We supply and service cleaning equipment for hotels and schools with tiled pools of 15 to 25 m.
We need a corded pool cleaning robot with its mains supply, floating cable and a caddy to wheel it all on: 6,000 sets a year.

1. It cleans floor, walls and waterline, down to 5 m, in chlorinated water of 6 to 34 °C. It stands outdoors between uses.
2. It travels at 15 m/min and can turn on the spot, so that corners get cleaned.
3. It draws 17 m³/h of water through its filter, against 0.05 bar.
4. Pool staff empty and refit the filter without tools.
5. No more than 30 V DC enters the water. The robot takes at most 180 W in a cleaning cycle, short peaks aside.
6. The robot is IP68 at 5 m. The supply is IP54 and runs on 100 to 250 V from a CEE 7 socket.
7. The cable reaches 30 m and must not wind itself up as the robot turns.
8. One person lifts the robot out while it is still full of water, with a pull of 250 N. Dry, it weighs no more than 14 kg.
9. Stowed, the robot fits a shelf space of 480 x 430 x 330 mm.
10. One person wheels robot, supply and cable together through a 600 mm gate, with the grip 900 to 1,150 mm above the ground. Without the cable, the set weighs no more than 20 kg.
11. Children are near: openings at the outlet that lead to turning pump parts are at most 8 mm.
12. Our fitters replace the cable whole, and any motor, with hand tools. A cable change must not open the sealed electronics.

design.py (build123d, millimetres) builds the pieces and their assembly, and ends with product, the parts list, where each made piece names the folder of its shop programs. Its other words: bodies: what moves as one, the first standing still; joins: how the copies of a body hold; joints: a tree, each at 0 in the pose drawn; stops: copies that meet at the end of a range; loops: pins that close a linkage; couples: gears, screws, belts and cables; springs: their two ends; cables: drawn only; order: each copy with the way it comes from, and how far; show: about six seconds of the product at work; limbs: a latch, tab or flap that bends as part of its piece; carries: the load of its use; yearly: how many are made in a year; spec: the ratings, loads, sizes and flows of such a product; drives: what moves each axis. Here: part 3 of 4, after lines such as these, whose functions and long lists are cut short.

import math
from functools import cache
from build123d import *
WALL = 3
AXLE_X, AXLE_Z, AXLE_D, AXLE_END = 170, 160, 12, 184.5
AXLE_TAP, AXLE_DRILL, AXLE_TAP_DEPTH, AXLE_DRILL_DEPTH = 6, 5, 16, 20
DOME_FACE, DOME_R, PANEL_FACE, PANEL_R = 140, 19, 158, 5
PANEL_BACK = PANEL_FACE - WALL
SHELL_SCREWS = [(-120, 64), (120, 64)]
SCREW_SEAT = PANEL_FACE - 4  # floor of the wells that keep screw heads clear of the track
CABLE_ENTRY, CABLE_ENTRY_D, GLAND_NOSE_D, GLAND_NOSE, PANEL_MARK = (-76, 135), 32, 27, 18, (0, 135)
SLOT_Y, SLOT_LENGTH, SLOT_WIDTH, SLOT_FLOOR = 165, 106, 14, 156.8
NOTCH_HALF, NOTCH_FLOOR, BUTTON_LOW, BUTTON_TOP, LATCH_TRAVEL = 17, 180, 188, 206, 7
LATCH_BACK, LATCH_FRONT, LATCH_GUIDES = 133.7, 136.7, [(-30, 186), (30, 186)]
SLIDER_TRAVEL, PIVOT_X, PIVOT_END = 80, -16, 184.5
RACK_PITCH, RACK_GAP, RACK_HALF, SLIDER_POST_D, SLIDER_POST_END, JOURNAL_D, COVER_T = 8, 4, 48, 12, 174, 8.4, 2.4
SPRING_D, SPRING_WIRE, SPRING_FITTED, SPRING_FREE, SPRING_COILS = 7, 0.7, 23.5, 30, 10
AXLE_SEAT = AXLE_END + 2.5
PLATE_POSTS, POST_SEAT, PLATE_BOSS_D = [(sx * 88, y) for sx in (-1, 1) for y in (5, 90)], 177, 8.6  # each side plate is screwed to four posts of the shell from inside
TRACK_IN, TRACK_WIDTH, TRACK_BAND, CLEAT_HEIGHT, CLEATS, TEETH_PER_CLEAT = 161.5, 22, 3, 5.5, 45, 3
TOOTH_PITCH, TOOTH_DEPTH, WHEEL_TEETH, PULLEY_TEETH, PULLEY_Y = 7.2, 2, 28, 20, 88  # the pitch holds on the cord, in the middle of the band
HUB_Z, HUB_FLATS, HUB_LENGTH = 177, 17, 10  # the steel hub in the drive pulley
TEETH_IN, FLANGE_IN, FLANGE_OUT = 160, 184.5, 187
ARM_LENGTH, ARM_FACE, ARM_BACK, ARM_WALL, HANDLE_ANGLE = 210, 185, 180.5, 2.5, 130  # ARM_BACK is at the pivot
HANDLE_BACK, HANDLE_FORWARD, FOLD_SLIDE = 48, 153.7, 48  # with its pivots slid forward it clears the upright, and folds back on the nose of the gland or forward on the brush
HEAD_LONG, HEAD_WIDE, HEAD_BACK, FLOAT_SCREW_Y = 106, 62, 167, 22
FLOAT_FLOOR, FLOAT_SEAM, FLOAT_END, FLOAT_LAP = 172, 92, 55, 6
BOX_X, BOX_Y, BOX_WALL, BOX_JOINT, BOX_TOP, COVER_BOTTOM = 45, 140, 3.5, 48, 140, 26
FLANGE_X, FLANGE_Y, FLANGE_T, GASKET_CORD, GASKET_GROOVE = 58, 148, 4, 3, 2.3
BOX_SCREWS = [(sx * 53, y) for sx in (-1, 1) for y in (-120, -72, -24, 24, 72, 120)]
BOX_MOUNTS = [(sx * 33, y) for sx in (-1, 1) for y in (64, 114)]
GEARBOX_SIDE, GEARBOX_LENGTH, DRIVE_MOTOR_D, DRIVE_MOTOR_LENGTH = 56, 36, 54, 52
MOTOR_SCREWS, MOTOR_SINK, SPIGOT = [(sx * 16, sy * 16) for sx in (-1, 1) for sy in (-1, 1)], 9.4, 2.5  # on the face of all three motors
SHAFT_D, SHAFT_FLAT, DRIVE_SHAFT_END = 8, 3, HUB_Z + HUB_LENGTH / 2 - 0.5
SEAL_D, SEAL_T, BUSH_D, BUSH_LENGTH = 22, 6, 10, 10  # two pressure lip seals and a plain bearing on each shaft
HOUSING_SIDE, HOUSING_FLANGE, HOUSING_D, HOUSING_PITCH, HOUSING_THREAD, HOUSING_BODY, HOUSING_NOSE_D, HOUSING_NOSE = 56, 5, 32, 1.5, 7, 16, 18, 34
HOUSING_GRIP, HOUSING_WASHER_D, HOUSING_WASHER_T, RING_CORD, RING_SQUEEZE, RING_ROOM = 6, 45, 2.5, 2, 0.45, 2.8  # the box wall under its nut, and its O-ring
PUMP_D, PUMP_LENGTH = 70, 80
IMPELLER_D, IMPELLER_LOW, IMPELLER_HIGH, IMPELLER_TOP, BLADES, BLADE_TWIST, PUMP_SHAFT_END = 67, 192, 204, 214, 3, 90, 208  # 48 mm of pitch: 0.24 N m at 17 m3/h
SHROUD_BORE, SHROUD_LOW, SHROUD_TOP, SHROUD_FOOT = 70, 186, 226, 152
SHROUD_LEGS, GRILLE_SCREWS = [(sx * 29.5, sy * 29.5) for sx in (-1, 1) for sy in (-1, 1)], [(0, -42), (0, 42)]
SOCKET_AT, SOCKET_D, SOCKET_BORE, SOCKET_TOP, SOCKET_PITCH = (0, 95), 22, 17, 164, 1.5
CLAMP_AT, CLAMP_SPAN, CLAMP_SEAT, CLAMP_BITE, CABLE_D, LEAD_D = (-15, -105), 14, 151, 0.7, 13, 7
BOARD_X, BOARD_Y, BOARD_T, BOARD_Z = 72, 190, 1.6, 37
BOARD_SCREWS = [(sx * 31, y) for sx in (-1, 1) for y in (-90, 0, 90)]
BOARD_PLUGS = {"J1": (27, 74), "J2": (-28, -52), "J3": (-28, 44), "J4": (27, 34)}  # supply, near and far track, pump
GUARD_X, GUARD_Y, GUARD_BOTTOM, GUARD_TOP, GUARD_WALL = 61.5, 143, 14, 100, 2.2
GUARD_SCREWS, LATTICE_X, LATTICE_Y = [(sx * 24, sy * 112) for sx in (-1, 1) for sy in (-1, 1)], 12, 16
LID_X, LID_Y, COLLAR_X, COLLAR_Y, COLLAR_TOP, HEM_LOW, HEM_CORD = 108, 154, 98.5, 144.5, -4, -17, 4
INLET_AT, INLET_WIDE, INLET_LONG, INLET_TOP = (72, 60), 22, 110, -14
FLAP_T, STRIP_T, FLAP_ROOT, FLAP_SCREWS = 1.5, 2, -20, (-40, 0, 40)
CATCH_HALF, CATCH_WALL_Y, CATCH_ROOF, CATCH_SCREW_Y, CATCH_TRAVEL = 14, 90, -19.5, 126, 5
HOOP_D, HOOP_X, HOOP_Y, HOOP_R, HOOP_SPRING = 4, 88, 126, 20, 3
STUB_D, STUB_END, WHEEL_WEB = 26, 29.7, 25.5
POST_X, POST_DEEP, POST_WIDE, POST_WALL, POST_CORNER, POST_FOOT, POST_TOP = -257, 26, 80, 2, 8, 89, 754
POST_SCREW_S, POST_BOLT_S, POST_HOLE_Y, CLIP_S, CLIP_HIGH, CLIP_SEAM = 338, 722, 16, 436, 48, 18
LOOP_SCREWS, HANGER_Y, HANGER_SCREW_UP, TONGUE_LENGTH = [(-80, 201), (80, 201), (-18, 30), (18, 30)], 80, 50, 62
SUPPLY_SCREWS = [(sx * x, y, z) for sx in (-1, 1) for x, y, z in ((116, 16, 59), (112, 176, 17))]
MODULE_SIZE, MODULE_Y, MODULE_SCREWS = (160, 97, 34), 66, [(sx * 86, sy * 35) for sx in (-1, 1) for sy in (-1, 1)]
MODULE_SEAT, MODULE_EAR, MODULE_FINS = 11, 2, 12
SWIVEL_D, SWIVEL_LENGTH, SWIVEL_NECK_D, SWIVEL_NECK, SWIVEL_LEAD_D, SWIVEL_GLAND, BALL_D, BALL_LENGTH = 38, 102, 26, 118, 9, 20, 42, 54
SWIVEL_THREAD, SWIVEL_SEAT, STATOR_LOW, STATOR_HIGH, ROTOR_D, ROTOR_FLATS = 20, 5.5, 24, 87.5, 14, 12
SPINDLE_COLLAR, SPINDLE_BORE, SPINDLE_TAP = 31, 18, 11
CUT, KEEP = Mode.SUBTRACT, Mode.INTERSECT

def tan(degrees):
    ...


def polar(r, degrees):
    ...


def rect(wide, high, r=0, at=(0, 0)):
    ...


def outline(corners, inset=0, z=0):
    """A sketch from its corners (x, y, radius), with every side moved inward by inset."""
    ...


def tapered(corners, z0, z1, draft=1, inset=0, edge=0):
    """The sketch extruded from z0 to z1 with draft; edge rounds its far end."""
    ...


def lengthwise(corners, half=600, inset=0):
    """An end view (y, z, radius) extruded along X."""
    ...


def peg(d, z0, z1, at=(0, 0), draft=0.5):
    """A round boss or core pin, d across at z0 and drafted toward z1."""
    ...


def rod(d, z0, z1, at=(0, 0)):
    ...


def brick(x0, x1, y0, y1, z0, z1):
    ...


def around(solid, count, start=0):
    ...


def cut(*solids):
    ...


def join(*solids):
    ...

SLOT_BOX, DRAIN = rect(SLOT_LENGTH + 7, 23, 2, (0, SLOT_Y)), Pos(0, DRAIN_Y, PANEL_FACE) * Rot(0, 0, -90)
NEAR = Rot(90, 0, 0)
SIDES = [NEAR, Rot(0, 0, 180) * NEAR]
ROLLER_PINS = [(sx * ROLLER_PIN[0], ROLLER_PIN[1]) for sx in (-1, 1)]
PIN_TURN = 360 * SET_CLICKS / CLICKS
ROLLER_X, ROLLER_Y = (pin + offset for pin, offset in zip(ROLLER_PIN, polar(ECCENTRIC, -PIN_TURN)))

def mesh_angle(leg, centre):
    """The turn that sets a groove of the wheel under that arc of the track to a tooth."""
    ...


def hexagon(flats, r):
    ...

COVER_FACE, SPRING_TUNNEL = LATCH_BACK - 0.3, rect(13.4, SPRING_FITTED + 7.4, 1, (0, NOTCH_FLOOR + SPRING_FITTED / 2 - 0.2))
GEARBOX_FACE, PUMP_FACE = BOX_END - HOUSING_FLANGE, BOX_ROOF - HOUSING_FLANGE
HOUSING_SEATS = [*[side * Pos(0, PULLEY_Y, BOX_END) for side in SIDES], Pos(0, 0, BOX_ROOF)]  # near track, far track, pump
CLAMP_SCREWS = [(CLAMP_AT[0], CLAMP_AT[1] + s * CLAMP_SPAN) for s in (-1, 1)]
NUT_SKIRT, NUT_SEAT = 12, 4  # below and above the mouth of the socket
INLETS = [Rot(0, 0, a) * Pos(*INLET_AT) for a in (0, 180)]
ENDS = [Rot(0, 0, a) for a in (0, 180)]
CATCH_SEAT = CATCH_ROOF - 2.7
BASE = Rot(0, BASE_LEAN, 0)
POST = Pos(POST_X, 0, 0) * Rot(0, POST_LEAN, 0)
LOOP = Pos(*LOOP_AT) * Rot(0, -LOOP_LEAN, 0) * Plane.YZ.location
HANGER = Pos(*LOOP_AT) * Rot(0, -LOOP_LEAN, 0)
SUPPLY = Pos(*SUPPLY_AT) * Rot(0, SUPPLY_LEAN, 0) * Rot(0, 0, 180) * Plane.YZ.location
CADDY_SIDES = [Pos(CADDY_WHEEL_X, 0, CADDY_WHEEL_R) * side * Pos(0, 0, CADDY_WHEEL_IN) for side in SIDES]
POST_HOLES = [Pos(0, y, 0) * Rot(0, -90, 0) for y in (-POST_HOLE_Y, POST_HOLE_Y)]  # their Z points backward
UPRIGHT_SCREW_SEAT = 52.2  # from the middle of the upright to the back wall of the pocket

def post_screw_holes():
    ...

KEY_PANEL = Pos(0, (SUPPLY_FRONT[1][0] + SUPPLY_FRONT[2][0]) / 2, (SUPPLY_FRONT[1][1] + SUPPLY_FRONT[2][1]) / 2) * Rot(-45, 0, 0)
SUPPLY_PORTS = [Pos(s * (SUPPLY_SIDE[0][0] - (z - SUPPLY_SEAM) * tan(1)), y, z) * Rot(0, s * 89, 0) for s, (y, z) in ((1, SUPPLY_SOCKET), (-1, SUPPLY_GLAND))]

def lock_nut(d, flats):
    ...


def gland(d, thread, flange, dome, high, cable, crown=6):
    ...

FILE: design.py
def make_mains_gland():
    return gland(16, 9, 22, 20, 22, 7)


def make_mains_plug():  # CEE 7/17
    with BuildPart() as plug:
        revolve(Plane.XZ * outline([(0, 0), (5, 0), (6, 16), (13, 24), (18.2, 30), (18.2, 48, 1), (0, 48)]))
        join(*[rod(4.8, 48, 67, (x, 0)) for x in (-9.5, 9.5)])
    return plug.part


def make_cable_plug():
    with BuildPart() as plug:
        revolve(Plane.XZ * outline([(0, 0), (7.5, 0), (9.5, 28), (13, 30), (13, 50, 1), (6.8, 50), (6.8, 64), (0, 64)]))
    return plug.part


# ---------------------------------------------------------------- what hangs on the cable
SWIVEL_SHOULDER = SWIVEL_LENGTH - 2.6


def make_swivel_body():
    """The pull of the cable passes from gland to gland through cap, body and spindle, and none through the slip ring."""
    r, hole = SWIVEL_D / 2, SWIVEL_NECK_D / 2 + 0.2
    with BuildPart() as body:
        revolve(Plane.XZ * outline([(r, 0), (r - 0.9, SWIVEL_LENGTH, 2), (hole, SWIVEL_LENGTH), (hole, SWIVEL_SHOULDER), (r - 3.1, SWIVEL_SHOULDER), (r - 2.2, 0)]))
    return body.part


def make_swivel_cap():
    r, hole, seat = SWIVEL_D / 2, SWIVEL_THREAD / 2 + 0.15, SWIVEL_SEAT
    with BuildPart() as cap:
        revolve(Plane.XZ * outline([(r + 0.12, 6), (r + 2.4, 6), (r + 2.2, -2.8, 1.5), (14.2, -2.8), (14, seat), (hole, seat), (hole, seat + 2.5), (16.3, seat + 2.5), (16.45, 0), (r + 0.03, 0)]))
        join(*around(tapered(rect(2.4, 1.6, 0.6, (r + 2.4, 0)), 6, -1, 2), 6))
    return cap.part


def rotor_end(low, high, play=0, draft=0):
    """The flatted end of the slip ring's rotor, or the socket for it."""
    return peg(ROTOR_D + play, low, high, draft=draft) & tapered(rect(ROTOR_FLATS + play, 30), low, high, draft)


def moulded_spindle(spare=0.25):
    """Its collar turns on the shoulder of the body; spare is left in its bore for the drill."""
    neck, bore, low, collar, floor = SWIVEL_NECK_D / 2, (SWIVEL_THREAD - 1.5) / 2 - spare, STATOR_HIGH + 0.5, SWIVEL_SHOULDER - 0.2, SWIVEL_NECK - SPINDLE_BORE
    with BuildPart() as spindle:
        revolve(Plane.XZ * outline([(0, low), (9.4, low), (9.5, collar - 3), (SPINDLE_COLLAR / 2, collar - 3), (SPINDLE_COLLAR / 2 - 0.1, collar), (neck, collar), (neck - 0.17, SWIVEL_NECK), (bore + 0.7 * spare, SWIVEL_NECK), (bore, floor), (0, floor - bore * tan(31))]))
        cut(rotor_end(low, floor, 0.5, 0.6))
    return spindle.part


def make_swivel_spindle():
    with BuildPart() as spindle:
        add(moulded_spindle(0))
        cut(rod(SWIVEL_THREAD, SWIVEL_NECK - SPINDLE_TAP, SWIVEL_NECK))
    return spindle.part


def make_swivel_gland():
    with BuildPart() as part:
        add(gland(SWIVEL_THREAD, 9, 26, 23, SWIVEL_GLAND, SWIVEL_LEAD_D, 4))
        join(*around(brick(11, 12.3, -1, 1, 5, SWIVEL_GLAND - 4), 6))
    return part.part


def make_slip_ring():  # its leads are spliced to the cable in cap and spindle, and potted there
    rim, bore = SWIVEL_D / 2 - 2.55, ROTOR_D / 2 + 0.05
    with BuildPart() as stator:
        revolve(Plane.XZ * outline([(0, STATOR_LOW), (rim, STATOR_LOW), (rim, STATOR_LOW + 8), (15.2, STATOR_LOW + 8), (15.2, STATOR_HIGH), (bore, STATOR_HIGH), (bore, 50), (0, 50)]))
    return stator.part


def make_slip_ring_rotor():
    with BuildPart() as rotor:
        join(rod(ROTOR_D, 50, STATOR_HIGH), rotor_end(STATOR_HIGH, STATOR_HIGH + 9))
    return rotor.part


def egg(inset):
    half = Edge.make_ellipse(BALL_D / 2 - inset, BALL_LENGTH / 2 - inset, start_angle=-90, end_angle=90)
    return Rot(0, 90, 0) * Solid.revolve(Face(Wire([half, Edge.make_line(half @ 1, half @ 0)])), 360, Axis.Y)


def seam_tooth():
    """The zigzag of the seam: a tooth of each half lies in a notch of the other."""
    return lengthwise([(-7, 0), (0, -6), (7, 0)]) & brick(BALL_D / 2 - 2.2, BALL_D, -9, 9, -9, 0)


def seam_notch():
    return lengthwise([(-7, 0), (0, 6), (7, 0)]) & brick(-BALL_D, -9, -9, 9, 0, 9)


def make_cable_float_half():
    with BuildPart() as half:
        join(egg(0))
        cut(egg(2.2), Rot(90, 0, 0) * rod(CABLE_D - 0.4, -40, 40), brick(-40, 40, -40, 40, -40, 0).cut(seam_tooth()), seam_notch())
    return half.part


# ---------------------------------------------------------------- standard parts
def pan_screw(d, length, head, high, point):
    with BuildPart() as screw:
        revolve(Plane.XZ * outline([(0, -length), (point[0] / 2, -length), (d / 2, point[1] - length), (d / 2, 0), (head / 2, 0), (head / 2, high, 0.5 * high), (0, high)]))
        cut(*around(tapered(rect(0.55 * head, 0.13 * head), high + 0.1, 0.45 * high, 2), 4)[:2])
    return screw.part


def tapping_screw(d, length):
    return pan_screw(d, length, 1.9 * d, 0.83 * d, (0.21 * d, 0.8 * d))


def machine_screw(d, length):  # ISO 7045
    head, high = {4: (8, 3.1), 5: (9.5, 3.7), 6: (12, 4.6)}[d]
    return pan_screw(d, length, head, high, (0.78 * d, 0.11 * d))


def countersunk_screw(d, length):  # ISO 10642
    with BuildPart() as screw:
        revolve(Plane.XZ * outline([(0, -length), (0.4 * d, -length), (d / 2, 0.1 * d - length), (d / 2, -0.62 * d), (1.12 * d, 0), (0, 0)]))
        cut(tapered(hexagon(0.625 * d, 0), -0.44 * d, 0, 0))
    return screw.part


def washer(bore, outside, thick):
    with BuildPart() as ring:
        with BuildSketch():
            Circle(outside / 2)
            Circle(bore / 2, mode=CUT)
        extrude(amount=thick)
    return ring.part


def make_cap_nut():  # DIN 1587 M5
    with BuildPart() as nut:
        with BuildSketch():
            RegularPolygon(4, 6, major_radius=False)
        extrude(amount=4)
        revolve(Plane.XZ * outline([(0, 4), (3.8, 4), (3.8, 10, 3.7), (0, 10)]))
        cut(rod(5, 0, 7.5))
    return nut.part


# ---------------------------------------------------------------- where the pieces stand
def aimed(start, toward):
    return Plane(start, z_dir=Vector(toward) - Vector(start)).location


ROBOT, FLIP = Pos(0, 0, AXLE_Z), Rot(180, 0, 0)
FLANKS = [ROBOT * side for side in SIDES]  # near, far
AXLES = [Pos(x, 0, AXLE_Z) * NEAR for x in (-AXLE_X, AXLE_X)]
CORNERS = [flank * Pos(s * x, 0) for flank, s in zip(FLANKS, (1, -1)) for x in (-AXLE_X, AXLE_X)]  # near rear, near front, far rear, far front
BRUSHES = [corner * Rot(0, 0, mesh_angle(*((0, (AXLE_X, 0)) if k in (1, 2) else (8, (-AXLE_X, 0))))) for k, corner in enumerate(CORNERS)]
ROLLERS = [flank * Pos(s * x, ROLLER_Y) for flank, s in zip(FLANKS, (1, -1)) for x in (-ROLLER_X, ROLLER_X)]
PINS = [flank * Pos(s * x, y) * Rot(0, 0, -PIN_TURN if s * x > 0 else PIN_TURN - 180) for flank, s in zip(FLANKS, (1, -1)) for x, y in ROLLER_PINS]
MOTORS = [flank * Pos(0, PULLEY_Y) for flank in FLANKS]
HOUSINGS = [ROBOT * seat for seat in HOUSING_SEATS]
PULLEYS = [motor * Rot(0, 0, mesh_angle(4, (0, PULLEY_Y))) for motor in MOTORS]
SHAFT_SCREWS = [*[pulley * Pos(0, 0, HUB_Z + HUB_LENGTH / 2 + 1) for pulley in PULLEYS], ROBOT * Pos(0, 0, PUMP_SHAFT_END + 2.5)]
PIVOTS = [flank * Pos(s * PIVOT_X, SLOT_Y) for flank, s in zip(FLANKS, (1, -1))]
ARMS = [pivot * Rot(0, 0, angle) for pivot, angle in zip(PIVOTS, (HANDLE_ANGLE, 180 - HANDLE_ANGLE))]
HEADS = [arm * Pos(ARM_LENGTH, 0) for arm in ARMS]
LATCH_SPRINGS = [flank * Pos(0, NOTCH_FLOOR, LATCH_BACK - 0.8) * Rot(-90, 0, 0) for flank in FLANKS]
CATCHES = [ROBOT * end for end in ENDS]
CATCH_SPRINGS = [catch * Pos(0, CATCH_WALL_Y, CATCH_ROOF - SPRING_D / 2 - 0.15) * Rot(-90, 0, 0) for catch in CATCHES]
FLAPS = [*[ROBOT * inlet * Pos(0, 0, INLET_TOP) for inlet in INLETS], *[flank * DRAIN for flank in FLANKS]]  # front and rear inlet, near and far drain
ENTRY, SOCKET, BOARD = FLANKS[0] * Pos(*CABLE_ENTRY, PANEL_FACE), ROBOT * Pos(*SOCKET_AT, BOX_TOP), ROBOT * Pos(0, 0, BOARD_Z)
MODULE = SUPPLY * Pos(0, MODULE_Y, MODULE_SEAT)
PORTS = [SUPPLY * port for port in SUPPLY_PORTS]
BOLTS = [POST * Pos(0, 0, POST_BOLT_S) * hole for hole in POST_HOLES]
SWIVEL = aimed((-224, -177, 657), (-181, -158, 792))
BALL = aimed((-160, -146, 886), (-154, -136, 920)) * Rot(90, 0, 0)
COIL_TIE = Pos(-116, 14, 987) * NEAR
MAINS_PLUG, CABLE_PLUG = Pos(-204, 214, 240) * FLIP, Pos(-196, 62, 690) * FLIP

if __name__ == "__main__":
    made = {name[5:]: cache(make) for name, make in list(globals().items()) if name.startswith("make_") and make.__module__ == __name__}
    tapping, machine, ring = cache(tapping_screw), cache(machine_screw), cache(washer)
    assembly = Compound(children=[
        FLANKS[0] * made["shell_middle"](),  # Shell middle-1
        *[flank * made["trim_float"]() for flank in FLANKS],  # Trim float
        FLANKS[0] * made["shell_end_with_cable_entry"](),  # Shell end with cable entry-1
        FLANKS[1] * made["shell_end"](),  # Shell end-1
        *[flank * Pos(*at, SCREW_SEAT) * tapping(4.2, 16) for flank in FLANKS for at in SHELL_SCREWS],  # Shell screw
        *[flank * Pos(*at, SCREW_SEAT) * tapping(4.2, 13) for flank in FLANKS for at in BOX_MOUNTS],  # Motor unit screw
        ROBOT * made["outlet_grille"](),  # Outlet grille-1
        *[ROBOT * Pos(*at, SHROUD_TOP + 2.5) * tapping(2.9, 9.5) for at in GRILLE_SCREWS],  # Grille screw
        ENTRY * made["cable_gland"](),  # Cable gland-1
        ENTRY * Pos(0, 0, -WALL - 5) * lock_nut(CABLE_ENTRY_D, 36),  # Gland nut-1
        *[flank * made["side_plate"]() for flank in FLANKS],  # Side plate
        *[flank * Pos(*at, POST_SEAT - WALL) * FLIP * tapping(4.2, 13) for flank in FLANKS for at in PLATE_POSTS],  # Plate screw
        *[axle * made["axle"]() for axle in AXLES],  # Axle
        *[corner * Pos(0, 0, AXLE_SEAT) * ring(6.4, 18, 1.6) for corner in CORNERS],  # Axle washer
        *[corner * Pos(0, 0, AXLE_SEAT + 1.6) * ring(6.4, 12, 0.5) for corner in CORNERS],  # Axle lock washer
        *[corner * Pos(0, 0, AXLE_SEAT + 2.1) * machine(6, 16) for corner in CORNERS],  # Axle screw
        *[flank * Pos(0, 0, TRACK_IN) * made["track"]() for flank in FLANKS],  # Track
        *[flank * Pos(0, 0, TRACK_IN) * made["track_cord"]() for flank in FLANKS],  # Track cord
        *[brush * made["toothed_wheel"]() for brush in BRUSHES],  # Toothed wheel
        *[brush * made["brush_tube"]() for brush in BRUSHES],  # Brush tube
        *[brush * made["brush_bushing"]() for brush in BRUSHES],  # Brush bushing
        *[brush * made["brush_sleeve"]() for brush in BRUSHES],  # Brush sleeve
        *[brush * made["climbing_ring"]() for brush in BRUSHES],  # Climbing ring
        *[axle * made["brush_spacer"]() for axle in AXLES],  # Brush spacer
        *[roller * made["guide_roller"]() for roller in ROLLERS],  # Guide roller
        *[pin * made["roller_pin"]() for pin in PINS],  # Roller pin
        *[pin * Pos(0, 0, PANEL_BACK) * FLIP * ring(5.3, 15, 1.2) for pin in PINS],  # Pin washer
        *[pin * Pos(0, 0, PANEL_BACK - 1.2) * FLIP * tapping(4.8, 16) for pin in PINS],  # Pin screw
        *[pulley * Pos(0, 0, HUB_Z) * made["drive_pulley"]() for pulley in PULLEYS],  # Drive pulley
        *[pulley * Pos(0, 0, HUB_Z) * made["pulley_hub"]() for pulley in PULLEYS],  # Pulley hub
        *[seat * Pos(0, 0, -1) * ring(4.3, 12, 1) for seat in SHAFT_SCREWS[:2]],  # Pulley washer
        *[seat * ring(4.3, 9, 0.5) for seat in SHAFT_SCREWS],  # Shaft lock washer
        *[seat * Pos(0, 0, 0.5) * machine(4, 12) for seat in SHAFT_SCREWS[:2]],  # Pulley screw
        *[pivot * made["pivot_slider"]() for pivot in PIVOTS],  # Pivot slider
        *[pivot * made["pivot_stud"]() for pivot in PIVOTS],  # Pivot stud
        *[pivot * Pos(0, 0, PIVOT_END) * ring(4.3, 12, 1) for pivot in PIVOTS],  # Pivot washer
        *[pivot * Pos(0, 0, PIVOT_END + 1) * tapping(4.2, 32) for pivot in PIVOTS],  # Pivot screw
        *[flank * made["handle_latch"]() for flank in FLANKS],  # Handle latch
        *[flank * made["latch_cover"]() for flank in FLANKS],  # Latch cover
        *[flank * Pos(*at, COVER_FACE - COVER_T) * FLIP * tapping(3.5, 9.5) for flank in FLANKS for at in LATCH_GUIDES],  # Latch screw
        *[seat * made["spring"]() for seat in LATCH_SPRINGS + CATCH_SPRINGS],  # Spring
        *[arm * made["handle_arm"]() for arm in ARMS],  # Handle arm
        *[head * made["float_housing"]() for head in HEADS],  # Float housing

        *[head * Pos(0, y, FLOAT_FLOOR - WALL) * FLIP * tapping(4.2, 13) for head in HEADS for y in (-FLOAT_SCREW_Y, FLOAT_SCREW_Y)],  # Float screw
        *[head * made["float_foam"]() for head in HEADS],  # Float foam
        *[head * made["float_cap"]() for head in HEADS],  # Float cap
        HEADS[0] * made["crossbar"](),  # Crossbar-1
        ROBOT * made["motor_box"](),  # Motor box-1
        ROBOT * made["box_cover"](),  # Box cover-1
        ROBOT * made["box_gasket"](),  # Box gasket-1
        *[ROBOT * Pos(*at, BOX_JOINT - FLANGE_T) * FLIP * tapping(3.5, 13) for at in BOX_SCREWS],  # Box screw
        *[motor * made["drive_gearmotor"]() for motor in MOTORS],  # Drive gearmotor
        *[pulley * made["drive_shaft"]() for pulley in PULLEYS],  # Drive shaft
        ROBOT * made["pump_motor"](),  # Pump motor-1
        ROBOT * made["pump_shaft"](),  # Pump shaft-1
        *[housing * made["shaft_housing"]() for housing in HOUSINGS],  # Shaft housing
        *[housing * Pos(0, 0, z) * made["lip_seal"]() for housing in HOUSINGS for z in (SEAL_T, 0)],  # Lip seal
        *[housing * Pos(0, 0, HOUSING_NOSE) * made["shaft_bush"]() for housing in HOUSINGS],  # Shaft bush
        *[housing * Pos(*at, -0.22) * countersunk_screw(4, 12) for housing in HOUSINGS for at in MOTOR_SCREWS],  # Motor screw
        *[housing * Pos(0, 0, HOUSING_GRIP - RING_ROOM / 2) * made["housing_ring"]() for housing in HOUSINGS],  # Housing ring
        *[housing * Pos(0, 0, HOUSING_GRIP) * ring(HOUSING_D + 0.1, HOUSING_WASHER_D, HOUSING_WASHER_T) for housing in HOUSINGS],  # Housing washer
        *[housing * Pos(0, 0, HOUSING_GRIP + HOUSING_WASHER_T) * lock_nut(HOUSING_D, 36) for housing in HOUSINGS],  # Housing nut
        ROBOT * made["impeller"](),  # Impeller-1
        SHAFT_SCREWS[2] * Pos(0, 0, 0.5) * machine(4, 12),  # Impeller screw-1
        ROBOT * made["impeller_shroud"](),  # Impeller shroud-1
        *[ROBOT * Pos(*at, SHROUD_FOOT + 2.5) * tapping(4.2, 13) for at in SHROUD_LEGS],  # Shroud screw
        SOCKET * made["box_receptacle"](),  # Box receptacle-1
        SOCKET * Pos(0, 0, -BOX_WALL - 5) * lock_nut(16, 20),  # Receptacle nut-1
        SOCKET * made["box_plug"](),  # Box plug-1
        SOCKET * Pos(0, 0, SOCKET_TOP - BOX_TOP) * made["cable_grommet"](),  # Cable grommet-1
        SOCKET * Pos(0, 0, SOCKET_TOP - BOX_TOP) * made["cable_nut"](),  # Cable nut-1
        ROBOT * Pos(*CLAMP_AT, CLAMP_SEAT) * made["cable_clamp"](),  # Cable clamp-1
        *[ROBOT * Pos(*at, CLAMP_SEAT + 2.5) * tapping(3.5, 13) for at in CLAMP_SCREWS],  # Clamp screw
        BOARD * made["control_board"](),  # Control board-1
        *[BOARD * Pos(*at, BOARD_T) * tapping(2.9, 9.5) for at in BOARD_SCREWS],  # Board screw
        ROBOT * Pos(20, -107.5, COVER_BOTTOM + BOX_WALL) * made["drying_sachet"](),  # Drying sachet-1
        ROBOT * made["motor_guard"](),  # Motor guard-1
        *[ROBOT * Pos(*at, GUARD_BOTTOM) * FLIP * tapping(3.5, 9.5) for at in GUARD_SCREWS],  # Guard screw
        ROBOT * made["bottom_lid"](),  # Bottom lid-1
        *[catch * made["lid_catch"]() for catch in CATCHES],  # Lid catch
        *[catch * Pos(0, CATCH_SCREW_Y, CATCH_SEAT) * FLIP * ring(4.3, 9, 0.8) for catch in CATCHES],  # Catch washer
        *[catch * Pos(0, CATCH_SCREW_Y, CATCH_SEAT - 0.8) * FLIP * tapping(3.5, 9.5) for catch in CATCHES],  # Catch screw
        *[flap * made["valve_flap"]() for flap in FLAPS],  # Valve flap
        *[flap * Pos(0, 0, FLAP_T) * made["flap_strip"]() for flap in FLAPS],  # Flap strip
        *[flap * Pos(FLAP_ROOT, y, FLAP_T + STRIP_T) * tapping(2.9, 9.5) for flap in FLAPS for y in FLAP_SCREWS],  # Flap screw
        *[ROBOT * Pos(x, 0, 0) * made["bag_hoop"]() for x in (-HOOP_X, HOOP_X)],  # Bag hoop
        ROBOT * made["filter_bag"](),  # Filter bag-1
        *[flank * Pos(0, 0, COLLAR_Y) * made["bag_end"]() for flank in FLANKS],  # Bag end
        ROBOT * made["hem_cord"](),  # Hem cord-1
        BASE * made["caddy_base"](),  # Caddy base-1
        *[side * made["caddy_wheel"]() for side in CADDY_SIDES],  # Caddy wheel
        *[side * Rot(0, 0, 180) * made["wheel_hub"]() for side in CADDY_SIDES],  # Wheel hub
        *[side * Pos(0, 0, STUB_END + 3.6) * ring(4.3, 12, 1) for side in CADDY_SIDES],  # Wheel washer
        *[side * Pos(0, 0, STUB_END + 4.6) * tapping(3.5, 19) for side in CADDY_SIDES],  # Wheel screw
        POST * made["upright"](),  # Upright-1
        *[BASE * hole * Pos(0, 0, UPRIGHT_SCREW_SEAT) * tapping(4.8, 50) for hole in post_screw_holes()],  # Upright screw
        POST * Pos(0, 0, CLIP_S) * made["cord_clip"](),  # Cord clip-1
        LOOP * made["handle_back"](),  # Caddy handle back-1
        LOOP * made["handle_front"](),  # Caddy handle front-1
        *[LOOP * Pos(*at, -WALL) * FLIP * tapping(4.8, 16) for at in LOOP_SCREWS + [(x, HANGER_SCREW_UP) for x in (-HANGER_Y, HANGER_Y)]],  # Handle screw
        *[bolt * Pos(0, 0, z) * ring(5.3, 10, 1) for z in (POST_DEEP / 2, -POST_DEEP / 2 - 1) for bolt in BOLTS],  # Bolt washer
        *[bolt * Pos(0, 0, POST_DEEP / 2 + 1) * ring(5.1, 9.2, 1.2) for bolt in BOLTS],  # Spring washer
        *[bolt * Pos(0, 0, POST_DEEP / 2 + 2.2) * machine(5, 35) for bolt in BOLTS],  # Handle bolt
        *[bolt * Pos(0, 0, -POST_DEEP / 2 - 1) * FLIP * made["cap_nut"]() for bolt in BOLTS],  # Cap nut
        HANGER * made["cable_hanger"](),  # Cable hanger-1
        SUPPLY * made["supply_front"](),  # Supply front-1
        SUPPLY * made["supply_back"](),  # Supply back-1
        *[SUPPLY * Pos(x, y, z - 2.5) * FLIP * tapping(3.5, 13) for x, y, z in SUPPLY_SCREWS],  # Supply screw
        MODULE * made["power_module"](),  # Power module-1
        *[MODULE * Pos(*at, MODULE_EAR) * tapping(3.5, 9.5) for at in MODULE_SCREWS],  # Module screw
        SUPPLY * KEY_PANEL * made["key_panel"](),  # Key panel-1
        PORTS[0] * made["supply_socket"](),  # Supply socket-1
        PORTS[0] * Pos(0, 0, -7.8) * lock_nut(22, 27),  # Socket nut-1
        PORTS[1] * made["mains_gland"](),  # Mains gland-1
        PORTS[1] * Pos(0, 0, -7.8) * lock_nut(16, 20),  # Mains gland nut-1
        MAINS_PLUG * made["mains_plug"](),  # Mains plug-1
        CABLE_PLUG * made["cable_plug"](),  # Cable plug-1
        SWIVEL * made["swivel_body"](),  # Swivel body-1
        SWIVEL * made["swivel_cap"](),  # Swivel cap-1
        SWIVEL * made["swivel_spindle"](),  # Swivel spindle-1
        *[SWIVEL * place * made["swivel_gland"]() for place in (Pos(0, 0, SWIVEL_SEAT) * FLIP, Pos(0, 0, SWIVEL_NECK))],  # Swivel gland
        SWIVEL * Pos(0, 0, SWIVEL_SEAT + 2.5) * lock_nut(SWIVEL_THREAD, 24),  # Swivel nut-1
        SWIVEL * made["slip_ring"](),  # Slip ring-1
        SWIVEL * made["slip_ring_rotor"](),  # Slip ring rotor-1
        *[BALL * Rot(0, angle, 0) * made["cable_float_half"]() for angle in (0, 180)],  # Cable float half
    ])


# ---------------------------------------------------------------- the product
def spot(place, x=0, y=0, z=0):
    return [round(v, 3) for v in (place * Pos(x, y, z)).position]


def way(place, x=0, y=0, z=1):
    return [round(b - a, 4) for a, b in zip(place.position, (place * Pos(x, y, z)).position)]


def copies(piece, *numbers):
    """Piece-1 to Piece-n for one number n, or from the first number to the second."""
    return [f"{piece}-{k}" for k in range(numbers[0] if numbers[1:] else 1, numbers[-1] + 1)]


def put(names, toward=None, travel=40, **more):
    return {"put": [names] if isinstance(names, str) else names, **({"from": toward, "travel": travel} if toward else {}), **more}


def cable(d, finish, points, first=None, last=None, ends=("frame", "frame")):
    """A cable through the points; first and last are its directions at the ends, and ends their bodies."""
    spots = [Vector(p) for p in points]
    ways = [((b - a).normalized() + (c - b).normalized()).normalized() for a, b, c in zip(spots, spots[1:], spots[2:])]
    ways = [Vector(first) if first else spots[1] - spots[0], *ways, Vector(last) if last else spots[-1] - spots[-2]]
    bodies = [ends[0], *["frame"] * (len(spots) - 2), ends[1]]
    return {"d": d, "finish": finish, "through": [[body, [round(v, 2) for v in p], [round(v, 3) for v in w.normalized()]] for body, p, w in zip(bodies, spots, ways)]}


def coil():
    """The floating cable in its loops over the hanger: up the near side, down the far one."""
    points = []
    for k, bottom in enumerate(COIL_BOTTOMS):
        column, out = k // 2, 11 * (k % 2)
        x, top, near = COIL_X + COIL_PITCH * k / 2, COIL_TOP - CABLE_D * (3 * k % 4) - (column - 4) ** 2 / 2, out * (k > 3)  # the first loops pass behind the cable float
        low_x, swing, astray = COIL_X + 26 + 10 * column + out / 2, 3 * column, 22 * (k == 11)
        points += [(x + 4, -104 - near, 921 + out / 2), (COIL_X + 14 + COIL_PITCH * column / 2, 0, top), (x + 4, 106 + out, 921 + out / 2), (x + swing, 152 + out + swing, 780), (low_x + swing, 116 + out + swing, bottom + 85),
                   (low_x, 12, bottom), ((x + low_x) / 2 - 2 * astray, -92 - out - astray, bottom + 85), (x - 9 + 1.5 * k - 2 * astray, -122 - out - astray, 780)]
    return points


def hank():
    """The 2 m of the mains lead, in a round bundle of turns beside the tower."""
    strand = [(angle, *polar(HANK_CORE, angle / (HANK_TURNS + 1))) for angle in range(30, 360 * HANK_TURNS + 31, 60)]
    return [spot(HANK, *polar(HANK_R + out, 90 - angle), aside) for angle, out, aside in strand]


HANK, HANK_R, HANK_CORE, HANK_TURNS = Pos(-274, 186, 270) * NEAR, 54, 7.5, 5
COIL_X, COIL_PITCH, COIL_TOP = -162, 12.5, 1018
COIL_BOTTOMS = [540, 522, 545, 514, 560, 508, 530, 498, 552, 496, 570, 502, 540, 520, 590, 560]
YELLOW, SLATE, BLACK, WHITE, GREY, BLUE, STEEL = "#ffa50a plastic", "#272c37 plastic", "#17171a plastic", "#f0f0ea plastic", "#a9adb0 plastic", "#1c4f9e rubber", "stainless steel"
X, Y, Z, BACK, TO_VIEWER, DOWN = [1, 0, 0], [0, 1, 0], [0, 0, 1], [-1, 0, 0], [0, -1, 0], [0, 0, -1]
OUT, IN, NAMES = [TO_VIEWER, Y], [Y, TO_VIEWER], ["near", "far"]
BRUSH_NAMES = [f"{side} {end}" for side in NAMES for end in ("rear", "front")]
BRUSH_PIECES = ["Toothed wheel", "Brush tube", "Brush bushing", "Brush sleeve", "Climbing ring"]
AXLE_FIXINGS = ["Axle washer", "Axle lock washer", "Axle screw"]
SHELL_ENDS = ["Shell end with cable entry-1", "Shell end-1"]
TRACK_TORQUE, TRACK_SPEED = 2.5, 450  # N m and degrees a second at the pulley: 15 m/min on the brushes, which the robot rolls on


def piece(name, material, finish, **more):
    return {name: {"folder": name.lower().replace(" ", "_"), "material": material, "finish": finish, **more}}


def bought(name, what, finish=STEEL, **more):
    return {name: {"bought": what, "finish": finish, **more}}


def thread(male, d, pitch, z0, z1, at=(0, 0)):
    return {"male": male, "d": d, "pitch": pitch, "from": [*at, z0], "to": [*at, z1]}


DRIVE_MOTOR = "brushless DC gear motor 24 V 25 W, 40:1, 75 rpm, with Hall encoder"
PUMP_MOTOR = "DC motor 24 V 80 W 4.3 A 2800 rpm with thermal cut-out, suppression capacitors, two ball bearings, stainless shaft"
SLIP_RING = "sealed slip ring capsule, 3 ways, 30 V 15 A, IP68"
PIECES = [
    piece("Shell middle", "ASA", YELLOW), piece("Shell end with cable entry", "ASA", YELLOW), piece("Shell end", "ASA", YELLOW), piece("Side plate", "ASA", YELLOW), piece("Outlet grille", "ASA", BLACK), piece("Trim float", "foam", WHITE),
    piece("Axle", "stainless steel 316", STEEL, threads=[thread(False, AXLE_TAP, 1, s * AXLE_END, s * (AXLE_END - AXLE_TAP_DEPTH)) for s in (-1, 1)]),
    piece("Track", "TPU", "#cfcfc8 rubber"), piece("Toothed wheel", "acetal (POM)", WHITE), piece("Brush tube", "PVC", WHITE), piece("Brush bushing", "acetal (POM)", WHITE), piece("Brush sleeve", "TPE", "#b9b7b0 rubber"),
    piece("Climbing ring", "foam", "#f6f6f2 rubber"), piece("Brush spacer", "acetal (POM)", BLACK), piece("Guide roller", "acetal (POM)", WHITE), piece("Drive pulley", "acetal (POM)", WHITE),
    piece("Pulley hub", "sintered stainless steel", STEEL), piece("Roller pin", "ASA", BLACK),
    piece("Shaft housing", "brass CW617N", "brass", threads=[thread(True, HOUSING_D, HOUSING_PITCH, HOUSING_BODY, HOUSING_THREAD)]),
    piece("Pivot slider", "acetal (POM)", BLACK), piece("Pivot stud", "acetal (POM)", BLACK), piece("Handle latch", "acetal (POM)", BLACK), piece("Latch cover", "acetal (POM)", BLACK),
    piece("Spring", "stainless steel 304", STEEL), piece("Handle arm", "ASA", YELLOW), piece("Float housing", "ASA", YELLOW),
    piece("Float foam", "foam", WHITE), piece("Float cap", "ASA", BLACK), piece("Crossbar", "ASA", YELLOW),
    piece("Motor box", "PP-GF30", BLACK), piece("Box cover", "PP-GF30", BLACK), piece("Impeller", "PP-GF30", BLACK), piece("Impeller shroud", "ABS", "#ece6cf plastic"),
    piece("Cable nut", "acetal (POM)", WHITE, threads=[thread(False, SOCKET_D, SOCKET_PITCH, -NUT_SKIRT, 0.5)]), piece("Cable grommet", "rubber EPDM", "black rubber"), piece("Cable clamp", "acetal (POM)", "#f2d016 plastic"),
    piece("Control board", "FR4", "green"), piece("Motor guard", "PP", GREY), piece("Bottom lid", "ABS", "#dfe3e8 plastic"), piece("Lid catch", "acetal (POM)", "#f2d016 plastic"), piece("Valve flap", "rubber EPDM", "#8f9294 rubber"),
    piece("Flap strip", "ABS", "#dfe3e8 plastic"), piece("Bag hoop", "stainless steel 316", STEEL), piece("Filter bag", "felt", "#e4e8f0 fabric"), piece("Bag end", "felt", "#e4e8f0 fabric"),
    piece("Caddy base", "PP", SLATE), piece("Caddy wheel", "PP", "#202022 plastic"), piece("Wheel hub", "PP", "#465062 plastic"), piece("Upright", "aluminium 6063-T6", "aluminium"), piece("Cord clip", "PP", SLATE),
    piece("Caddy handle back", "PP-GF30", "#3d4754 plastic"), piece("Caddy handle front", "PP", "#3d4754 plastic"), piece("Cable hanger", "PP", GREY),
    piece("Supply front", "PC-ABS V0", "#e9eeec plastic"), piece("Supply back", "PC-ABS V0", "#6b6a5e plastic"), piece("Swivel body", "ASA", WHITE), piece("Swivel cap", "ASA", WHITE), piece("Cable float half", "ASA", "#3048d0 plastic"),
    piece("Swivel spindle", "acetal (POM)", "#cfd0d4 plastic", threads=[thread(False, SWIVEL_THREAD, 1.5, SWIVEL_NECK, SWIVEL_NECK - SPINDLE_TAP)]),
    *[bought(name, f"TAPPING {size}") for size, names in {"2.9x9.5": ["Board screw", "Grille screw", "Flap screw"], "3.5x9.5": ["Latch screw", "Guard screw", "Catch screw", "Module screw"], "3.5x13": ["Box screw", "Clamp screw", "Supply screw"],
      "4.2x13": ["Motor unit screw", "Float screw", "Shroud screw", "Plate screw"], "4.2x16": ["Shell screw"], "3.5x19": ["Wheel screw"], "4.2x32": ["Pivot screw"], "4.8x16": ["Handle screw", "Pin screw"], "4.8x50": ["Upright screw"]}.items() for name in names],
    bought("Axle screw", "ISO7045 M6x16"), bought("Pulley screw", "ISO7045 M4x12"), bought("Impeller screw", "ISO7045 M4x12"), bought("Motor screw", "ISO10642 M4x12"), bought("Handle bolt", "ISO7045 M5x35"), bought("Cap nut", "DIN1587 M5"),
    bought("Bolt washer", "ISO7089 M5"), bought("Catch washer", "ISO7089 M4"), bought("Axle lock washer", "DIN137 M6"), bought("Shaft lock washer", "DIN137 M4"),
    bought("Spring washer", "split lock washer DIN 127B 5 A2", material="stainless steel 304", grams=0.4),
    *[bought(f"{name} washer", f"large washer ISO 7093 {size} A4", material="stainless steel 316", grams=grams) for name, size, grams in (("Axle", 6, 3), ("Pin", 5, 1.5), ("Pivot", 4, 0.8), ("Pulley", 4, 0.8), ("Wheel", 4, 0.8))],
    bought("Drive gearmotor", DRIVE_MOTOR, "aluminium", grams=1250, threads=[thread(False, 4, 0.7, GEARBOX_FACE, GEARBOX_FACE - 10, at) for at in MOTOR_SCREWS]),
    bought("Drive shaft", DRIVE_MOTOR, grams=25, threads=[thread(False, 4, 0.7, DRIVE_SHAFT_END, DRIVE_SHAFT_END - 12)]),
    bought("Pump motor", PUMP_MOTOR, "dark grey paint", grams=1550, threads=[thread(False, 4, 0.7, PUMP_FACE, PUMP_FACE - 10, at) for at in MOTOR_SCREWS]),
    bought("Pump shaft", PUMP_MOTOR, grams=52, threads=[thread(False, 4, 0.7, PUMP_SHAFT_END, PUMP_SHAFT_END - 12)]),
    bought("Lip seal", "pressure shaft seal BABSL 8x22x6 FKM, 5 bar, stainless spring", "#4a2c22 rubber", material="rubber FKM", grams=4),  # in pairs, with grease between them
    bought("Shaft bush", "flanged plain bearing 8x10x10 of polymer, for use under water", "#3a3a3c plastic", material="PTFE", grams=0.6),
    bought("Housing ring", "O-ring 32x2 EPDM", "black rubber", material="rubber EPDM", grams=0.4), bought("Housing washer", "support washer DIN 988 32x45x2.5 A4", material="stainless steel 316", grams=16),
    bought("Housing nut", "gland lock nut M32 of brass", "brass", material="brass C360", grams=14, threads=[thread(False, HOUSING_D, HOUSING_PITCH, 0, 5)]),
    bought("Track cord", "endless band of aramid cord, 19 wide, 972 long", "#d8c86a fabric", material="fabric", grams=10),
    bought("Hem cord", "elastic cord 4 mm, closed to a ring", "#e4e8f0 fabric", material="rubber EPDM", grams=12),
    bought("Box gasket", "O-ring 230x3 EPDM", "black rubber", material="rubber EPDM", grams=6),
    bought("Box receptacle", "3-pin bulkhead receptacle 30 V 16 A IP68, keyed, with face seal", BLACK, material="PBT-GF30", grams=14,
           threads=[thread(True, 16, 1.5, 0, -BOX_WALL - 6), thread(True, SOCKET_D, SOCKET_PITCH, SOCKET_TOP - BOX_TOP, 6)]),
    bought("Receptacle nut", "gland lock nut M16", BLACK, material="PA6", grams=2, threads=[thread(False, 16, 1.5, 0, 5)]), bought("Box plug", "3-pin cable plug 30 V 16 A, keyed", BLACK, material="PBT-GF30", grams=6),
    bought("Drying sachet", "silica gel sachet 5 g", "#c49a62 fabric", material="fabric", grams=5),
    bought("Cable gland", "split cable gland M32 for 13 mm cable with a plug, with strain relief", BLACK, material="PA6", grams=18, threads=[thread(True, CABLE_ENTRY_D, 1.5, 0, -9)]),
    bought("Gland nut", "gland lock nut M32", BLACK, material="PA6", grams=4, threads=[thread(False, CABLE_ENTRY_D, 1.5, 0, 5)]),
    bought("Power module", "switch-mode power supply 100-250 V in, 29 V 240 W out, 15 A for 5 s, class II, potted IP67, with heat sink, fuse, remote receiver and LIN port", "aluminium", grams=1100),
    bought("Key panel", "membrane keypad with power switch, cycle keys and indicator lamps", "#59606a plastic", material="PET", grams=10),
    bought("Supply socket", "3-pin bayonet panel socket 30 V 16 A IP54", BLACK, material="PA6", grams=25, threads=[thread(True, 22, 1.5, 0, -14)]),
    bought("Socket nut", "lock nut M22", BLACK, material="PA6", grams=3, threads=[thread(False, 22, 1.5, 0, 5)]),
    bought("Mains gland", "cable gland M16 for 7 mm cord, with strain relief", BLACK, material="PA6", grams=8, threads=[thread(True, 16, 1.5, 0, -9)]),
    bought("Mains gland nut", "gland lock nut M16", BLACK, material="PA6", grams=2, threads=[thread(False, 16, 1.5, 0, 5)]),
    bought("Mains plug", "mains plug CEE 7/17 250 V on its cord", BLACK, material="PVC", grams=40), bought("Cable plug", "3-pin bayonet cable plug 30 V 16 A", BLACK, material="PA6", grams=30),
    bought("Slip ring", SLIP_RING, BLACK, material="PBT-GF30", grams=70), bought("Slip ring rotor", SLIP_RING, BLACK, material="PBT-GF30", grams=20),
    bought("Swivel gland", "cable gland M20 for 9 mm cable, IP68, with strain relief", WHITE, material="PA6", grams=10, threads=[thread(True, SWIVEL_THREAD, 1.5, 0, -9)]),
    bought("Swivel nut", "gland lock nut M20", WHITE, material="PA6", grams=2, threads=[thread(False, SWIVEL_THREAD, 1.5, 0, 5)]),
]

bodies = {
    "frame": ["Caddy base-1"],
    "impeller": ["Pump shaft-1", "Impeller-1", "Shaft lock washer-3", "Impeller screw-1"],
    "handle": ["Crossbar-1", *copies("Float screw", 4), *[c for name in ("Handle arm", "Float housing", "Float foam", "Float cap") for c in copies(name, 2)]],
    "swivel": ["Swivel body-1", "Swivel cap-1", "Swivel gland-1", "Swivel nut-1", "Slip ring-1"], "swivel rotor": ["Swivel spindle-1", "Swivel gland-2", "Slip ring rotor-1"], "cable float": copies("Cable float half", 2),
    "cable plug": ["Cable plug-1"], "mains plug": ["Mains plug-1"],
}
joints = [{"name": "impeller", "type": "hinge", "on": "frame", "moves": "impeller", "at": spot(ROBOT, z=IMPELLER_LOW), "axis": DOWN}]
couples, springs, limbs = [], [], []
for k, side in enumerate(NAMES):
    n = k + 1
    bodies |= {f"{side} drive": [f"{name}-{n}" for name in ("Drive shaft", "Drive pulley", "Pulley hub", "Pulley washer", "Shaft lock washer", "Pulley screw")], f"{side} slider": [f"Pivot {name}-{n}" for name in ("slider", "stud", "washer", "screw")],
               f"{side} latch": [f"Handle latch-{n}"], f"{NAMES[1 - k]} catch": [f"Lid catch-{n}"], f"{side} caddy wheel": [f"Caddy wheel-{n}", f"Wheel hub-{n}"]}
    joints += [
        {"name": f"{side} track", "type": "hinge", "on": "frame", "moves": f"{side} drive", "at": spot(HOUSINGS[k], z=HOUSING_NOSE - BUSH_LENGTH / 2), "axis": Y},
        {"name": f"{side} latch", "type": "slide", "on": "frame", "moves": f"{side} latch", "at": spot(FLANKS[k], 0, BUTTON_LOW, LATCH_FRONT), "axis": DOWN, "range": [0, LATCH_TRAVEL]},
        {"name": f"{side} pivot slide", "type": "slide", "on": "frame", "moves": f"{side} slider", "at": spot(PIVOTS[k], z=PANEL_BACK), "axis": X, "range": [-SLIDER_TRAVEL / 2 - PIVOT_X, SLIDER_TRAVEL / 2 - PIVOT_X],
         "after": {"near latch": LATCH_TRAVEL, "far latch": LATCH_TRAVEL, "handle": 40}, "holds_by": [f"Handle latch-{n}", f"Pivot slider-{n}"]},
        {"name": f"{NAMES[1 - k]} catch", "type": "slide", "on": "frame", "moves": f"{NAMES[1 - k]} catch", "at": spot(CATCHES[k], 0, CATCH_SCREW_Y, CATCH_ROOF), "axis": OUT[k], "range": [0, CATCH_TRAVEL]},
        {"name": f"{side} caddy wheel", "type": "hinge", "on": "frame", "moves": f"{side} caddy wheel", "at": spot(CADDY_SIDES[k], z=STUB_END / 2), "axis": Y}]
    springs += [{"copy": f"Spring-{n}", "from": ["frame", spot(LATCH_SPRINGS[k])], "to": [f"{side} latch", spot(LATCH_SPRINGS[k], z=SPRING_FITTED)]},
                {"copy": f"Spring-{n + 2}", "from": ["frame", spot(CATCH_SPRINGS[k])], "to": [f"{NAMES[1 - k]} catch", spot(CATCH_SPRINGS[k], z=SPRING_FITTED)]}]
for k, (name, opening) in enumerate((("front inlet", 50), ("rear inlet", 50), ("near drain", 40), ("far drain", 40))):  # suction opens the inlets and shuts the drains, which empty the robot as it is lifted out
    limbs.append({"name": name, "of": f"Valve flap-{k + 1}", "box": [[FLAP_ROOT + 5, -INLET_LONG, -1], [INLET_WIDE, INLET_LONG, FLAP_T + 1]], "at": spot(FLAPS[k], FLAP_ROOT + 5, 0, FLAP_T), "axis": way(FLAPS[k], 0, -1, 0), "range": [0, opening]})
for k, name in enumerate(BRUSH_NAMES):
    n, side = k + 1, k // 2
    bodies |= {f"{name} brush": [f"{part}-{n}" for part in BRUSH_PIECES], f"{name} roller": [f"Guide roller-{n}"]}
    joints += [{"name": f"{name} brush", "type": "hinge", "on": "frame", "moves": f"{name} brush", "at": spot(CORNERS[k], z=TEETH_IN), "axis": Y},
               {"name": f"{name} roller", "type": "hinge", "on": "frame", "moves": f"{name} roller", "at": spot(ROLLERS[k], z=TRACK_IN + TRACK_WIDTH / 2), "axis": Y}]
    couples += [{"follows": f"{name} brush", "drive": f"{NAMES[side]} track", "between": [f"Toothed wheel-{n}", f"Drive pulley-{side + 1}"], "belt": f"Track-{side + 1}"},
                {"follows": f"{name} roller", "drive": f"{NAMES[side]} track", "between": [f"Guide roller-{n}", f"Drive pulley-{side + 1}"], "belt": f"Track-{side + 1}", "crossed": True}]  # it runs on the back of the track
joints += [{"name": "handle", "type": "hinge", "on": "near slider", "moves": "handle", "at": spot(PIVOTS[0], z=ARM_BACK), "axis": Y, "range": [-HANDLE_BACK, HANDLE_FORWARD], "holds_by": "posed",
            "after": {"near latch": LATCH_TRAVEL, "far latch": LATCH_TRAVEL, "near pivot slide": FOLD_SLIDE}},
           *[{"name": f"{body} on cable", "type": "hinge", "on": "frame", "moves": body, "at": spot(place), "axis": axis, "slack": True}  # these hang freely on their cables
             for body, place, axis in (("swivel", SWIVEL, way(SWIVEL)), ("cable float", BALL, way(BALL, 0, 1, 0)), ("cable plug", CABLE_PLUG, Z), ("mains plug", MAINS_PLUG, Z))],
           {"name": "swivel", "type": "hinge", "on": "swivel", "moves": "swivel rotor", "at": spot(SWIVEL, z=SWIVEL_LENGTH), "axis": way(SWIVEL)}]
stops = [{"joint": "handle", "at": -HANDLE_BACK, "between": ["Handle arm-1", "Cable gland-1"]}, {"joint": "handle", "at": HANDLE_FORWARD, "between": ["Float housing-1", "Climbing ring-2"]}]

joins = [
    *[[f"{a}-{n}", f"{b}-{n}", "press"] for n in range(1, 5) for a, b in (("Toothed wheel", "Brush tube"), ("Brush bushing", "Brush tube"), ("Brush sleeve", "Brush tube"), ("Climbing ring", "Brush sleeve"))],
    *[[part, f"Shaft housing-{n}", "press"] for n in (1, 2, 3) for part in (*copies("Lip seal", 2 * n - 1, 2 * n), f"Shaft bush-{n}")],
    *[[f"{a}-{n}", f"{b}-{n}", "overmould"] for n in (1, 2) for a, b in (("Track", "Track cord"), ("Drive pulley", "Pulley hub"))],
    ["Box plug-1", "Box receptacle-1", "press"],  # it is plugged in by hand, and the nut and grommet keep it there
    *[[f"Float cap-{n}", other, "glue"] for n in (1, 2) for other in (f"Float housing-{n}", "Crossbar-1")],
    ["Drying sachet-1", "Box cover-1", "rests"],
    *[[hoop, "Bottom lid-1", "press"] for hoop in copies("Bag hoop", 2)],  # their legs spring against the sockets and pull out by hand
    *[[part, "Filter bag-1", "sew"] for part in (*copies("Bag end", 2), "Hem cord-1")],
    ["Filter bag-1", "Bottom lid-1", "clamp"],  # the elastic cord draws the hem onto the collar
    *[[f"Wheel hub-{n}", f"Caddy wheel-{n}", "press"] for n in (1, 2)], ["Cord clip-1", "Upright-1", "snap"], ["Key panel-1", "Supply front-1", "glue"],
    *[[screw, shaft, "glue"] for screw, shaft in (("Impeller screw-1", "Pump shaft-1"), *zip(copies("Pulley screw", 2), copies("Drive shaft", 2)))],  # thread locker
    ["Bottom lid-1", "Caddy base-1", "rests"],
    ["Supply back-1", "Caddy base-1", "rests"],  # it hangs by its two hooks and lifts off
    ["Swivel cap-1", "Swivel body-1", "glue"], ["Slip ring-1", "Swivel body-1", "glue"], ["Cable float half-1", "Cable float half-2", "weld"],
]

MOTOR_PARTS = [["Drive gearmotor-1", "Drive shaft-1"], ["Drive gearmotor-2", "Drive shaft-2"], ["Pump motor-1", "Pump shaft-1"]]
cartridges = [{"group": f"motor {k + 1}", "steps": [
    put(f"Shaft housing-{k + 1}"), *[put(seal, way(housing, z=-1)) for seal in copies("Lip seal", 2 * k + 1, 2 * k + 2)], put(f"Shaft bush-{k + 1}", way(housing)),
    put(MOTOR_PARTS[k], way(housing, z=-1), 100), put(copies("Motor screw", 4 * k + 1, 4 * k + 4), way(housing))]} for k, housing in enumerate(HOUSINGS)]
motor_unit = [  # the leads are plugged with the cover lying beside the box; the finished cable, with plug, grommet and nut on it, passes the hole of the split gland
    *cartridges, put("Motor box-1"), put("Box receptacle-1", Z), put("Receptacle nut-1", DOWN, 100),
    *[put(f"@motor {k + 1}", path=[[0, 48 * IN[k][1], 0], [0, 0, -90]]) for k in (0, 1)], put("@motor 3", DOWN, 170),
    *[put(f"Housing {name}-{k + 1}", way(housing), 80) for k, housing in enumerate(HOUSINGS) for name in ("ring", "washer", "nut")], put("Box gasket-1", DOWN),
    {"group": "cover", "steps": [put("Box cover-1"), put("Control board-1", Z), put(copies("Board screw", 6), Z), put("Drying sachet-1", Z)]},
    put("@cover", DOWN), put(copies("Box screw", 12), DOWN),
    put("Impeller-1", Z), put("Shaft lock washer-3", Z), put("Impeller screw-1", Z), put("Impeller shroud-1", Z, 80), put(copies("Shroud screw", 4), Z, 100),
    put("Box plug-1", Z), put("Cable grommet-1", Z), put("Cable nut-1", Z), put("Cable clamp-1", Z), put(copies("Clamp screw", 2), Z)]  # nut and grommet go on the cable before its plug is moulded
shell_ends = [{"group": f"{side} end", "steps": [
    put(SHELL_ENDS[k]), *([] if k else [put("Cable gland-1", TO_VIEWER), put("Gland nut-1", Y)]), put(f"Pivot slider-{k + 1}", IN[k], 80), put(f"Handle latch-{k + 1}", IN[k], 60), put(f"Spring-{k + 1}", IN[k]),
    put(f"Latch cover-{k + 1}", IN[k]), put(copies("Latch screw", 2 * k + 1, 2 * k + 2), IN[k]),
    put(f"Valve flap-{k + 3}", OUT[k]), put(f"Flap strip-{k + 3}", OUT[k]), put(copies("Flap screw", 3 * k + 7, 3 * k + 9), OUT[k])]} for k, side in enumerate(NAMES)]
brushes = [{"group": f"{name} brush", "steps": [
    put(f"Brush tube-{k + 1}"), put(f"Brush bushing-{k + 1}", IN[k // 2]), put(f"Brush sleeve-{k + 1}", OUT[k // 2], 160), put(f"Climbing ring-{k + 1}", OUT[k // 2]), put(f"Toothed wheel-{k + 1}", OUT[k // 2])]} for k, name in enumerate(BRUSH_NAMES)]
axles = [{"group": f"{end} axle", "steps": [put(f"Axle-{k + 1}"), put(f"Brush spacer-{k + 1}", Y, 200), *[put(f"@{side} {end} brush", OUT[s], 200) for s, side in enumerate(NAMES)]]} for k, end in enumerate(("rear", "front"))]
overmoulded = [{"group": f"{name} {n}", "steps": [put(f"{insert}-{n}"), put(f"{over}-{n}", **how)]} for n in (1, 2)
               for name, insert, over, how in (("track", "Track cord", "Track", {"in_place": "poured"}), ("pulley", "Pulley hub", "Drive pulley", {"toward": OUT[n - 1]}))]
running_gear = [  # the axles lie in a cradle while the tracks are laid on, slack and in full view; the pins tension them once the plates are fast
    *[put(copies(name, 2 * k + 1, 2 * k + 2), OUT[k]) for k in (0, 1) for name in ("Roller pin", "Guide roller")], *brushes, *axles, put("@rear axle", BACK, 100), put("@front axle", X, 100),
    *[put(f"@track {n}", in_place="wound") for n in (1, 2)],
    *[step for k in (0, 1) for step in (put(f"Side plate-{k + 1}", OUT[k]), put(copies("Plate screw", 4 * k + 1, 4 * k + 4), IN[k]), *[put(copies(name, 2 * k + 1, 2 * k + 2), OUT[k]) for name in AXLE_FIXINGS])],
    *[put(copies(name, 2 * k + 1, 2 * k + 2), IN[k], 25) for k in (0, 1) for name in ("Pin washer", "Pin screw")]]
arms = [{"group": f"{side} arm", "steps": [
    put(f"Handle arm-{k + 1}"), put(f"Float housing-{k + 1}", IN[k]), put(copies("Float screw", 2 * k + 1, 2 * k + 2), IN[k], 100), put(f"Float foam-{k + 1}", IN[k], 80), put(f"Float cap-{k + 1}", IN[k]),
    *([] if k else [put("Crossbar-1", Y)])]} for k, side in enumerate(NAMES)]
lid = [put("Bottom lid-1"), put(copies("Valve flap", 2), Z), put(copies("Flap strip", 2), Z), put(copies("Flap screw", 6), Z), put(copies("Bag hoop", 2), Z),
       {"group": "bag", "steps": [put("Filter bag-1"), *[put(f"Bag end-{k + 1}", OUT[k]) for k in (0, 1)], put("Hem cord-1", in_place="threaded")]}, put("@bag", Z, 140)]
robot = [
    *shell_ends, {"group": "motor unit", "steps": motor_unit}, put("@motor unit"), put("@near end", TO_VIEWER, 70), put(copies("Motor unit screw", 4), TO_VIEWER),
    {"group": "middle", "steps": [put("Shell middle-1"), put(copies("Trim float", 2), Y, 250)]}, put("@middle", Y, 320), put(copies("Shell screw", 2), TO_VIEWER),
    put("@far end", Y, 70), put(copies("Motor unit screw", 5, 8) + copies("Shell screw", 3, 4), Y), put("Outlet grille-1", Z), put(copies("Grille screw", 2), Z),
    *overmoulded, *[put(f"{name}{k + 1}", OUT[k]) for k in (0, 1) for name in ("@pulley ", "Pulley washer-", "Shaft lock washer-", "Pulley screw-", "Pivot stud-")],
    *running_gear, put("Motor guard-1", DOWN, 140), put(copies("Guard screw", 4), DOWN),
    *arms, *[put(name, OUT[k], 50) for k, side in enumerate(NAMES) for name in (f"@{side} arm", f"Pivot washer-{k + 1}", f"Pivot screw-{k + 1}")],
    {"group": "lid", "steps": lid}, put("@lid", DOWN, 160),
    put(copies("Spring", 3, 4), DOWN), *[put(f"Lid catch-{k + 1}", path=[[0, CATCH_TRAVEL * OUT[k][1], 0], [0, 0, -20]]) for k in (0, 1)], put(copies("Catch washer", 2), DOWN), put(copies("Catch screw", 2), DOWN)]
supply = [
    {"group": "supply front", "steps": [put("Supply front-1"), put("Key panel-1", way(SUPPLY * KEY_PANEL)), put("Supply socket-1", way(PORTS[0])), put("Socket nut-1", way(PORTS[0], z=-1), 15),
                                        put("Mains gland-1", way(PORTS[1])), put("Mains gland nut-1", way(PORTS[1], z=-1), 15)]},
    put("Supply back-1"), put("Power module-1", way(SUPPLY)), put(copies("Module screw", 4), way(SUPPLY)), put("@supply front", way(SUPPLY), 60), put(copies("Supply screw", 4), way(SUPPLY, z=-1), 80)]
order = [
    put("Caddy base-1"), *[put(f"{name}-{k + 1}", OUT[k], 50) for k in (0, 1) for name in ("Caddy wheel", "Wheel hub", "Wheel washer", "Wheel screw")],
    put("Upright-1", way(POST), 300), put(copies("Upright screw", 2), way(POST, -1, 0, 0), 60), put("Cord clip-1", way(POST, -1, 0, 0)),
    {"group": "caddy handle", "steps": [put("Caddy handle back-1"), put("Caddy handle front-1", way(LOOP)), put("Cable hanger-1", way(LOOP)), put(copies("Handle screw", 6), way(LOOP, z=-1))]},
    put("@caddy handle", way(POST), 80), *[put(copies(name, 2), way(BOLTS[0])) for name in ("Bolt washer", "Spring washer", "Handle bolt")],
    put(copies("Bolt washer", 3, 4), way(BOLTS[0], z=-1)), put(copies("Cap nut", 2), way(BOLTS[0], z=-1)),
    {"group": "supply", "steps": supply}, put("@supply", path=[way(SUPPLY, 0, 25, 0), way(SUPPLY, z=100)]),
    {"group": "robot", "steps": robot}, put("@robot", path=[[0, 0, 30], [500, 0, 0]]),
    {"group": "swivel cap", "steps": [put("Swivel cap-1"), put("Swivel gland-1", way(SWIVEL, z=-1)), put("Swivel nut-1", way(SWIVEL))]},
    {"group": "swivel", "steps": [put("Swivel body-1"), put("Swivel spindle-1", way(SWIVEL, z=-1), 130), put(["Slip ring-1", "Slip ring rotor-1"], way(SWIVEL, z=-1), 110), put("@swivel cap", way(SWIVEL, z=-1)),
                                  put("Swivel gland-2", way(SWIVEL))]}, put("@swivel", TO_VIEWER),
    {"group": "cable float", "steps": [put("Cable float half-1"), put("Cable float half-2", way(BALL, z=-1))]}, put("@cable float", TO_VIEWER), put("Cable plug-1", Y), put("Mains plug-1", Y)]

# Rails and loads:
#   mains 100-250 V, 3 A, from an outlet with earth-leakage protection: plug, mains lead, gland, power module (fused); the key panel's power key switches its output and is the only stop
#   29 V, 8.3 A and 15 A for 5 s: power module, supply socket, floating cable (2 x 2.5 mm2 and a signal core, 0.42 ohm), swivel, box plug and receptacle, J1 and F1 of the control board
#     it carries 5.1 A (150 W) while cleaning, at most 6.1 A (177 W) but for short peaks, and 14.3 A with all motors at their peak (23 V at the robot); all at their rating would take 7.0 A (26 V)
#   track motors, 0.6 A each on the floor, 1.3 A rated, 2.5 A at peak and held to 1.1 A otherwise: bridges U5 and U6, plugs J2 and J3 (three phases, three Hall sensors and their 5 V)
#   pump motor, 3.8 A running, 4.3 A rated, held to 9.2 A as it starts and to 3.8 A after: transistor Q1 with its shunt, plug J4
#   5 V, 0.2 A (U1) for the Hall sensors; 3.3 V, 0.1 A (U2) for the controller and the gyroscope on the board; together 0.1 A from the 29 V
#   signal core: a LIN line at the level of the rail, from the power module to transceiver U9; it switches at half the rail, so the 3 V that the return core drops at most don't upset it
clamp = ROBOT * Pos(*CLAMP_AT, CLAMP_SEAT)
plug_top = SOCKET_TOP - BOX_TOP - 8
plugs = {name: spot(BOARD, *at, BOARD_T + {"J1": 15, "J4": 11}.get(name, 7)) for name, at in BOARD_PLUGS.items()}
motor_end, holders = GEARBOX_FACE - GEARBOX_LENGTH - DRIVE_MOTOR_LENGTH + 3, PUMP_FACE - PUMP_LENGTH + 4
# every lead in the box lies in a loop beside its motor, and reaches 100 mm or more out of the open box
supply_loop = [(12, 94, 121), (33, 106, 117), (35, 119, 103), (35, 106, 90), (35, 74, 92), (35, 62, 81), (35, 74, 70), (35, 104, 74), (35, 115, 66), (33, 104, 59), (29, 84, 64)]
track_loop = [(-33, 58, 115), (-35, 96, 115), (-35, 114, 96), (-35, 96, 76), (-33, 66, 72)]
pump_loop = [(33, 23, 62), (36, 25, 84), (36, 25, 116), (36, 36, 127), (36, 47, 116), (35, 44, 80)]
CORES = [("red", 4), ("black", 0), ("yellow", -4)]  # 29 V, return, signal

last_loop = [(-120, -20, 545), (-170, -94, 597), (-204, -128, 681), (-215, -143, 766), (-209, -154, 830), (-192, -153, 905), (-172, -100, 958), (-168, 0, 985), (-163, 104, 925), (-160, 112, 840), (-182, 84, 760), spot(CABLE_PLUG)]
cables = [
    cable(CABLE_D, BLUE, [spot(clamp, 22), spot(clamp), spot(clamp, -20), spot(ENTRY, z=-12), spot(ENTRY, z=GLAND_NOSE), (-62, -214, 322), (-18, -240, 362), (41, -262, 360), (78, -270, 323), (56, -262, 286), (14, -252, 269),
                          (-50, -238, 273), (-120, -226, 308), (-185, -214, 380), (-226, -203, 455), (-241, -195, 520)], BACK),
    cable(CABLE_D, "black rubber", [(-241, -195, 520), (-243, -192, 547)]),
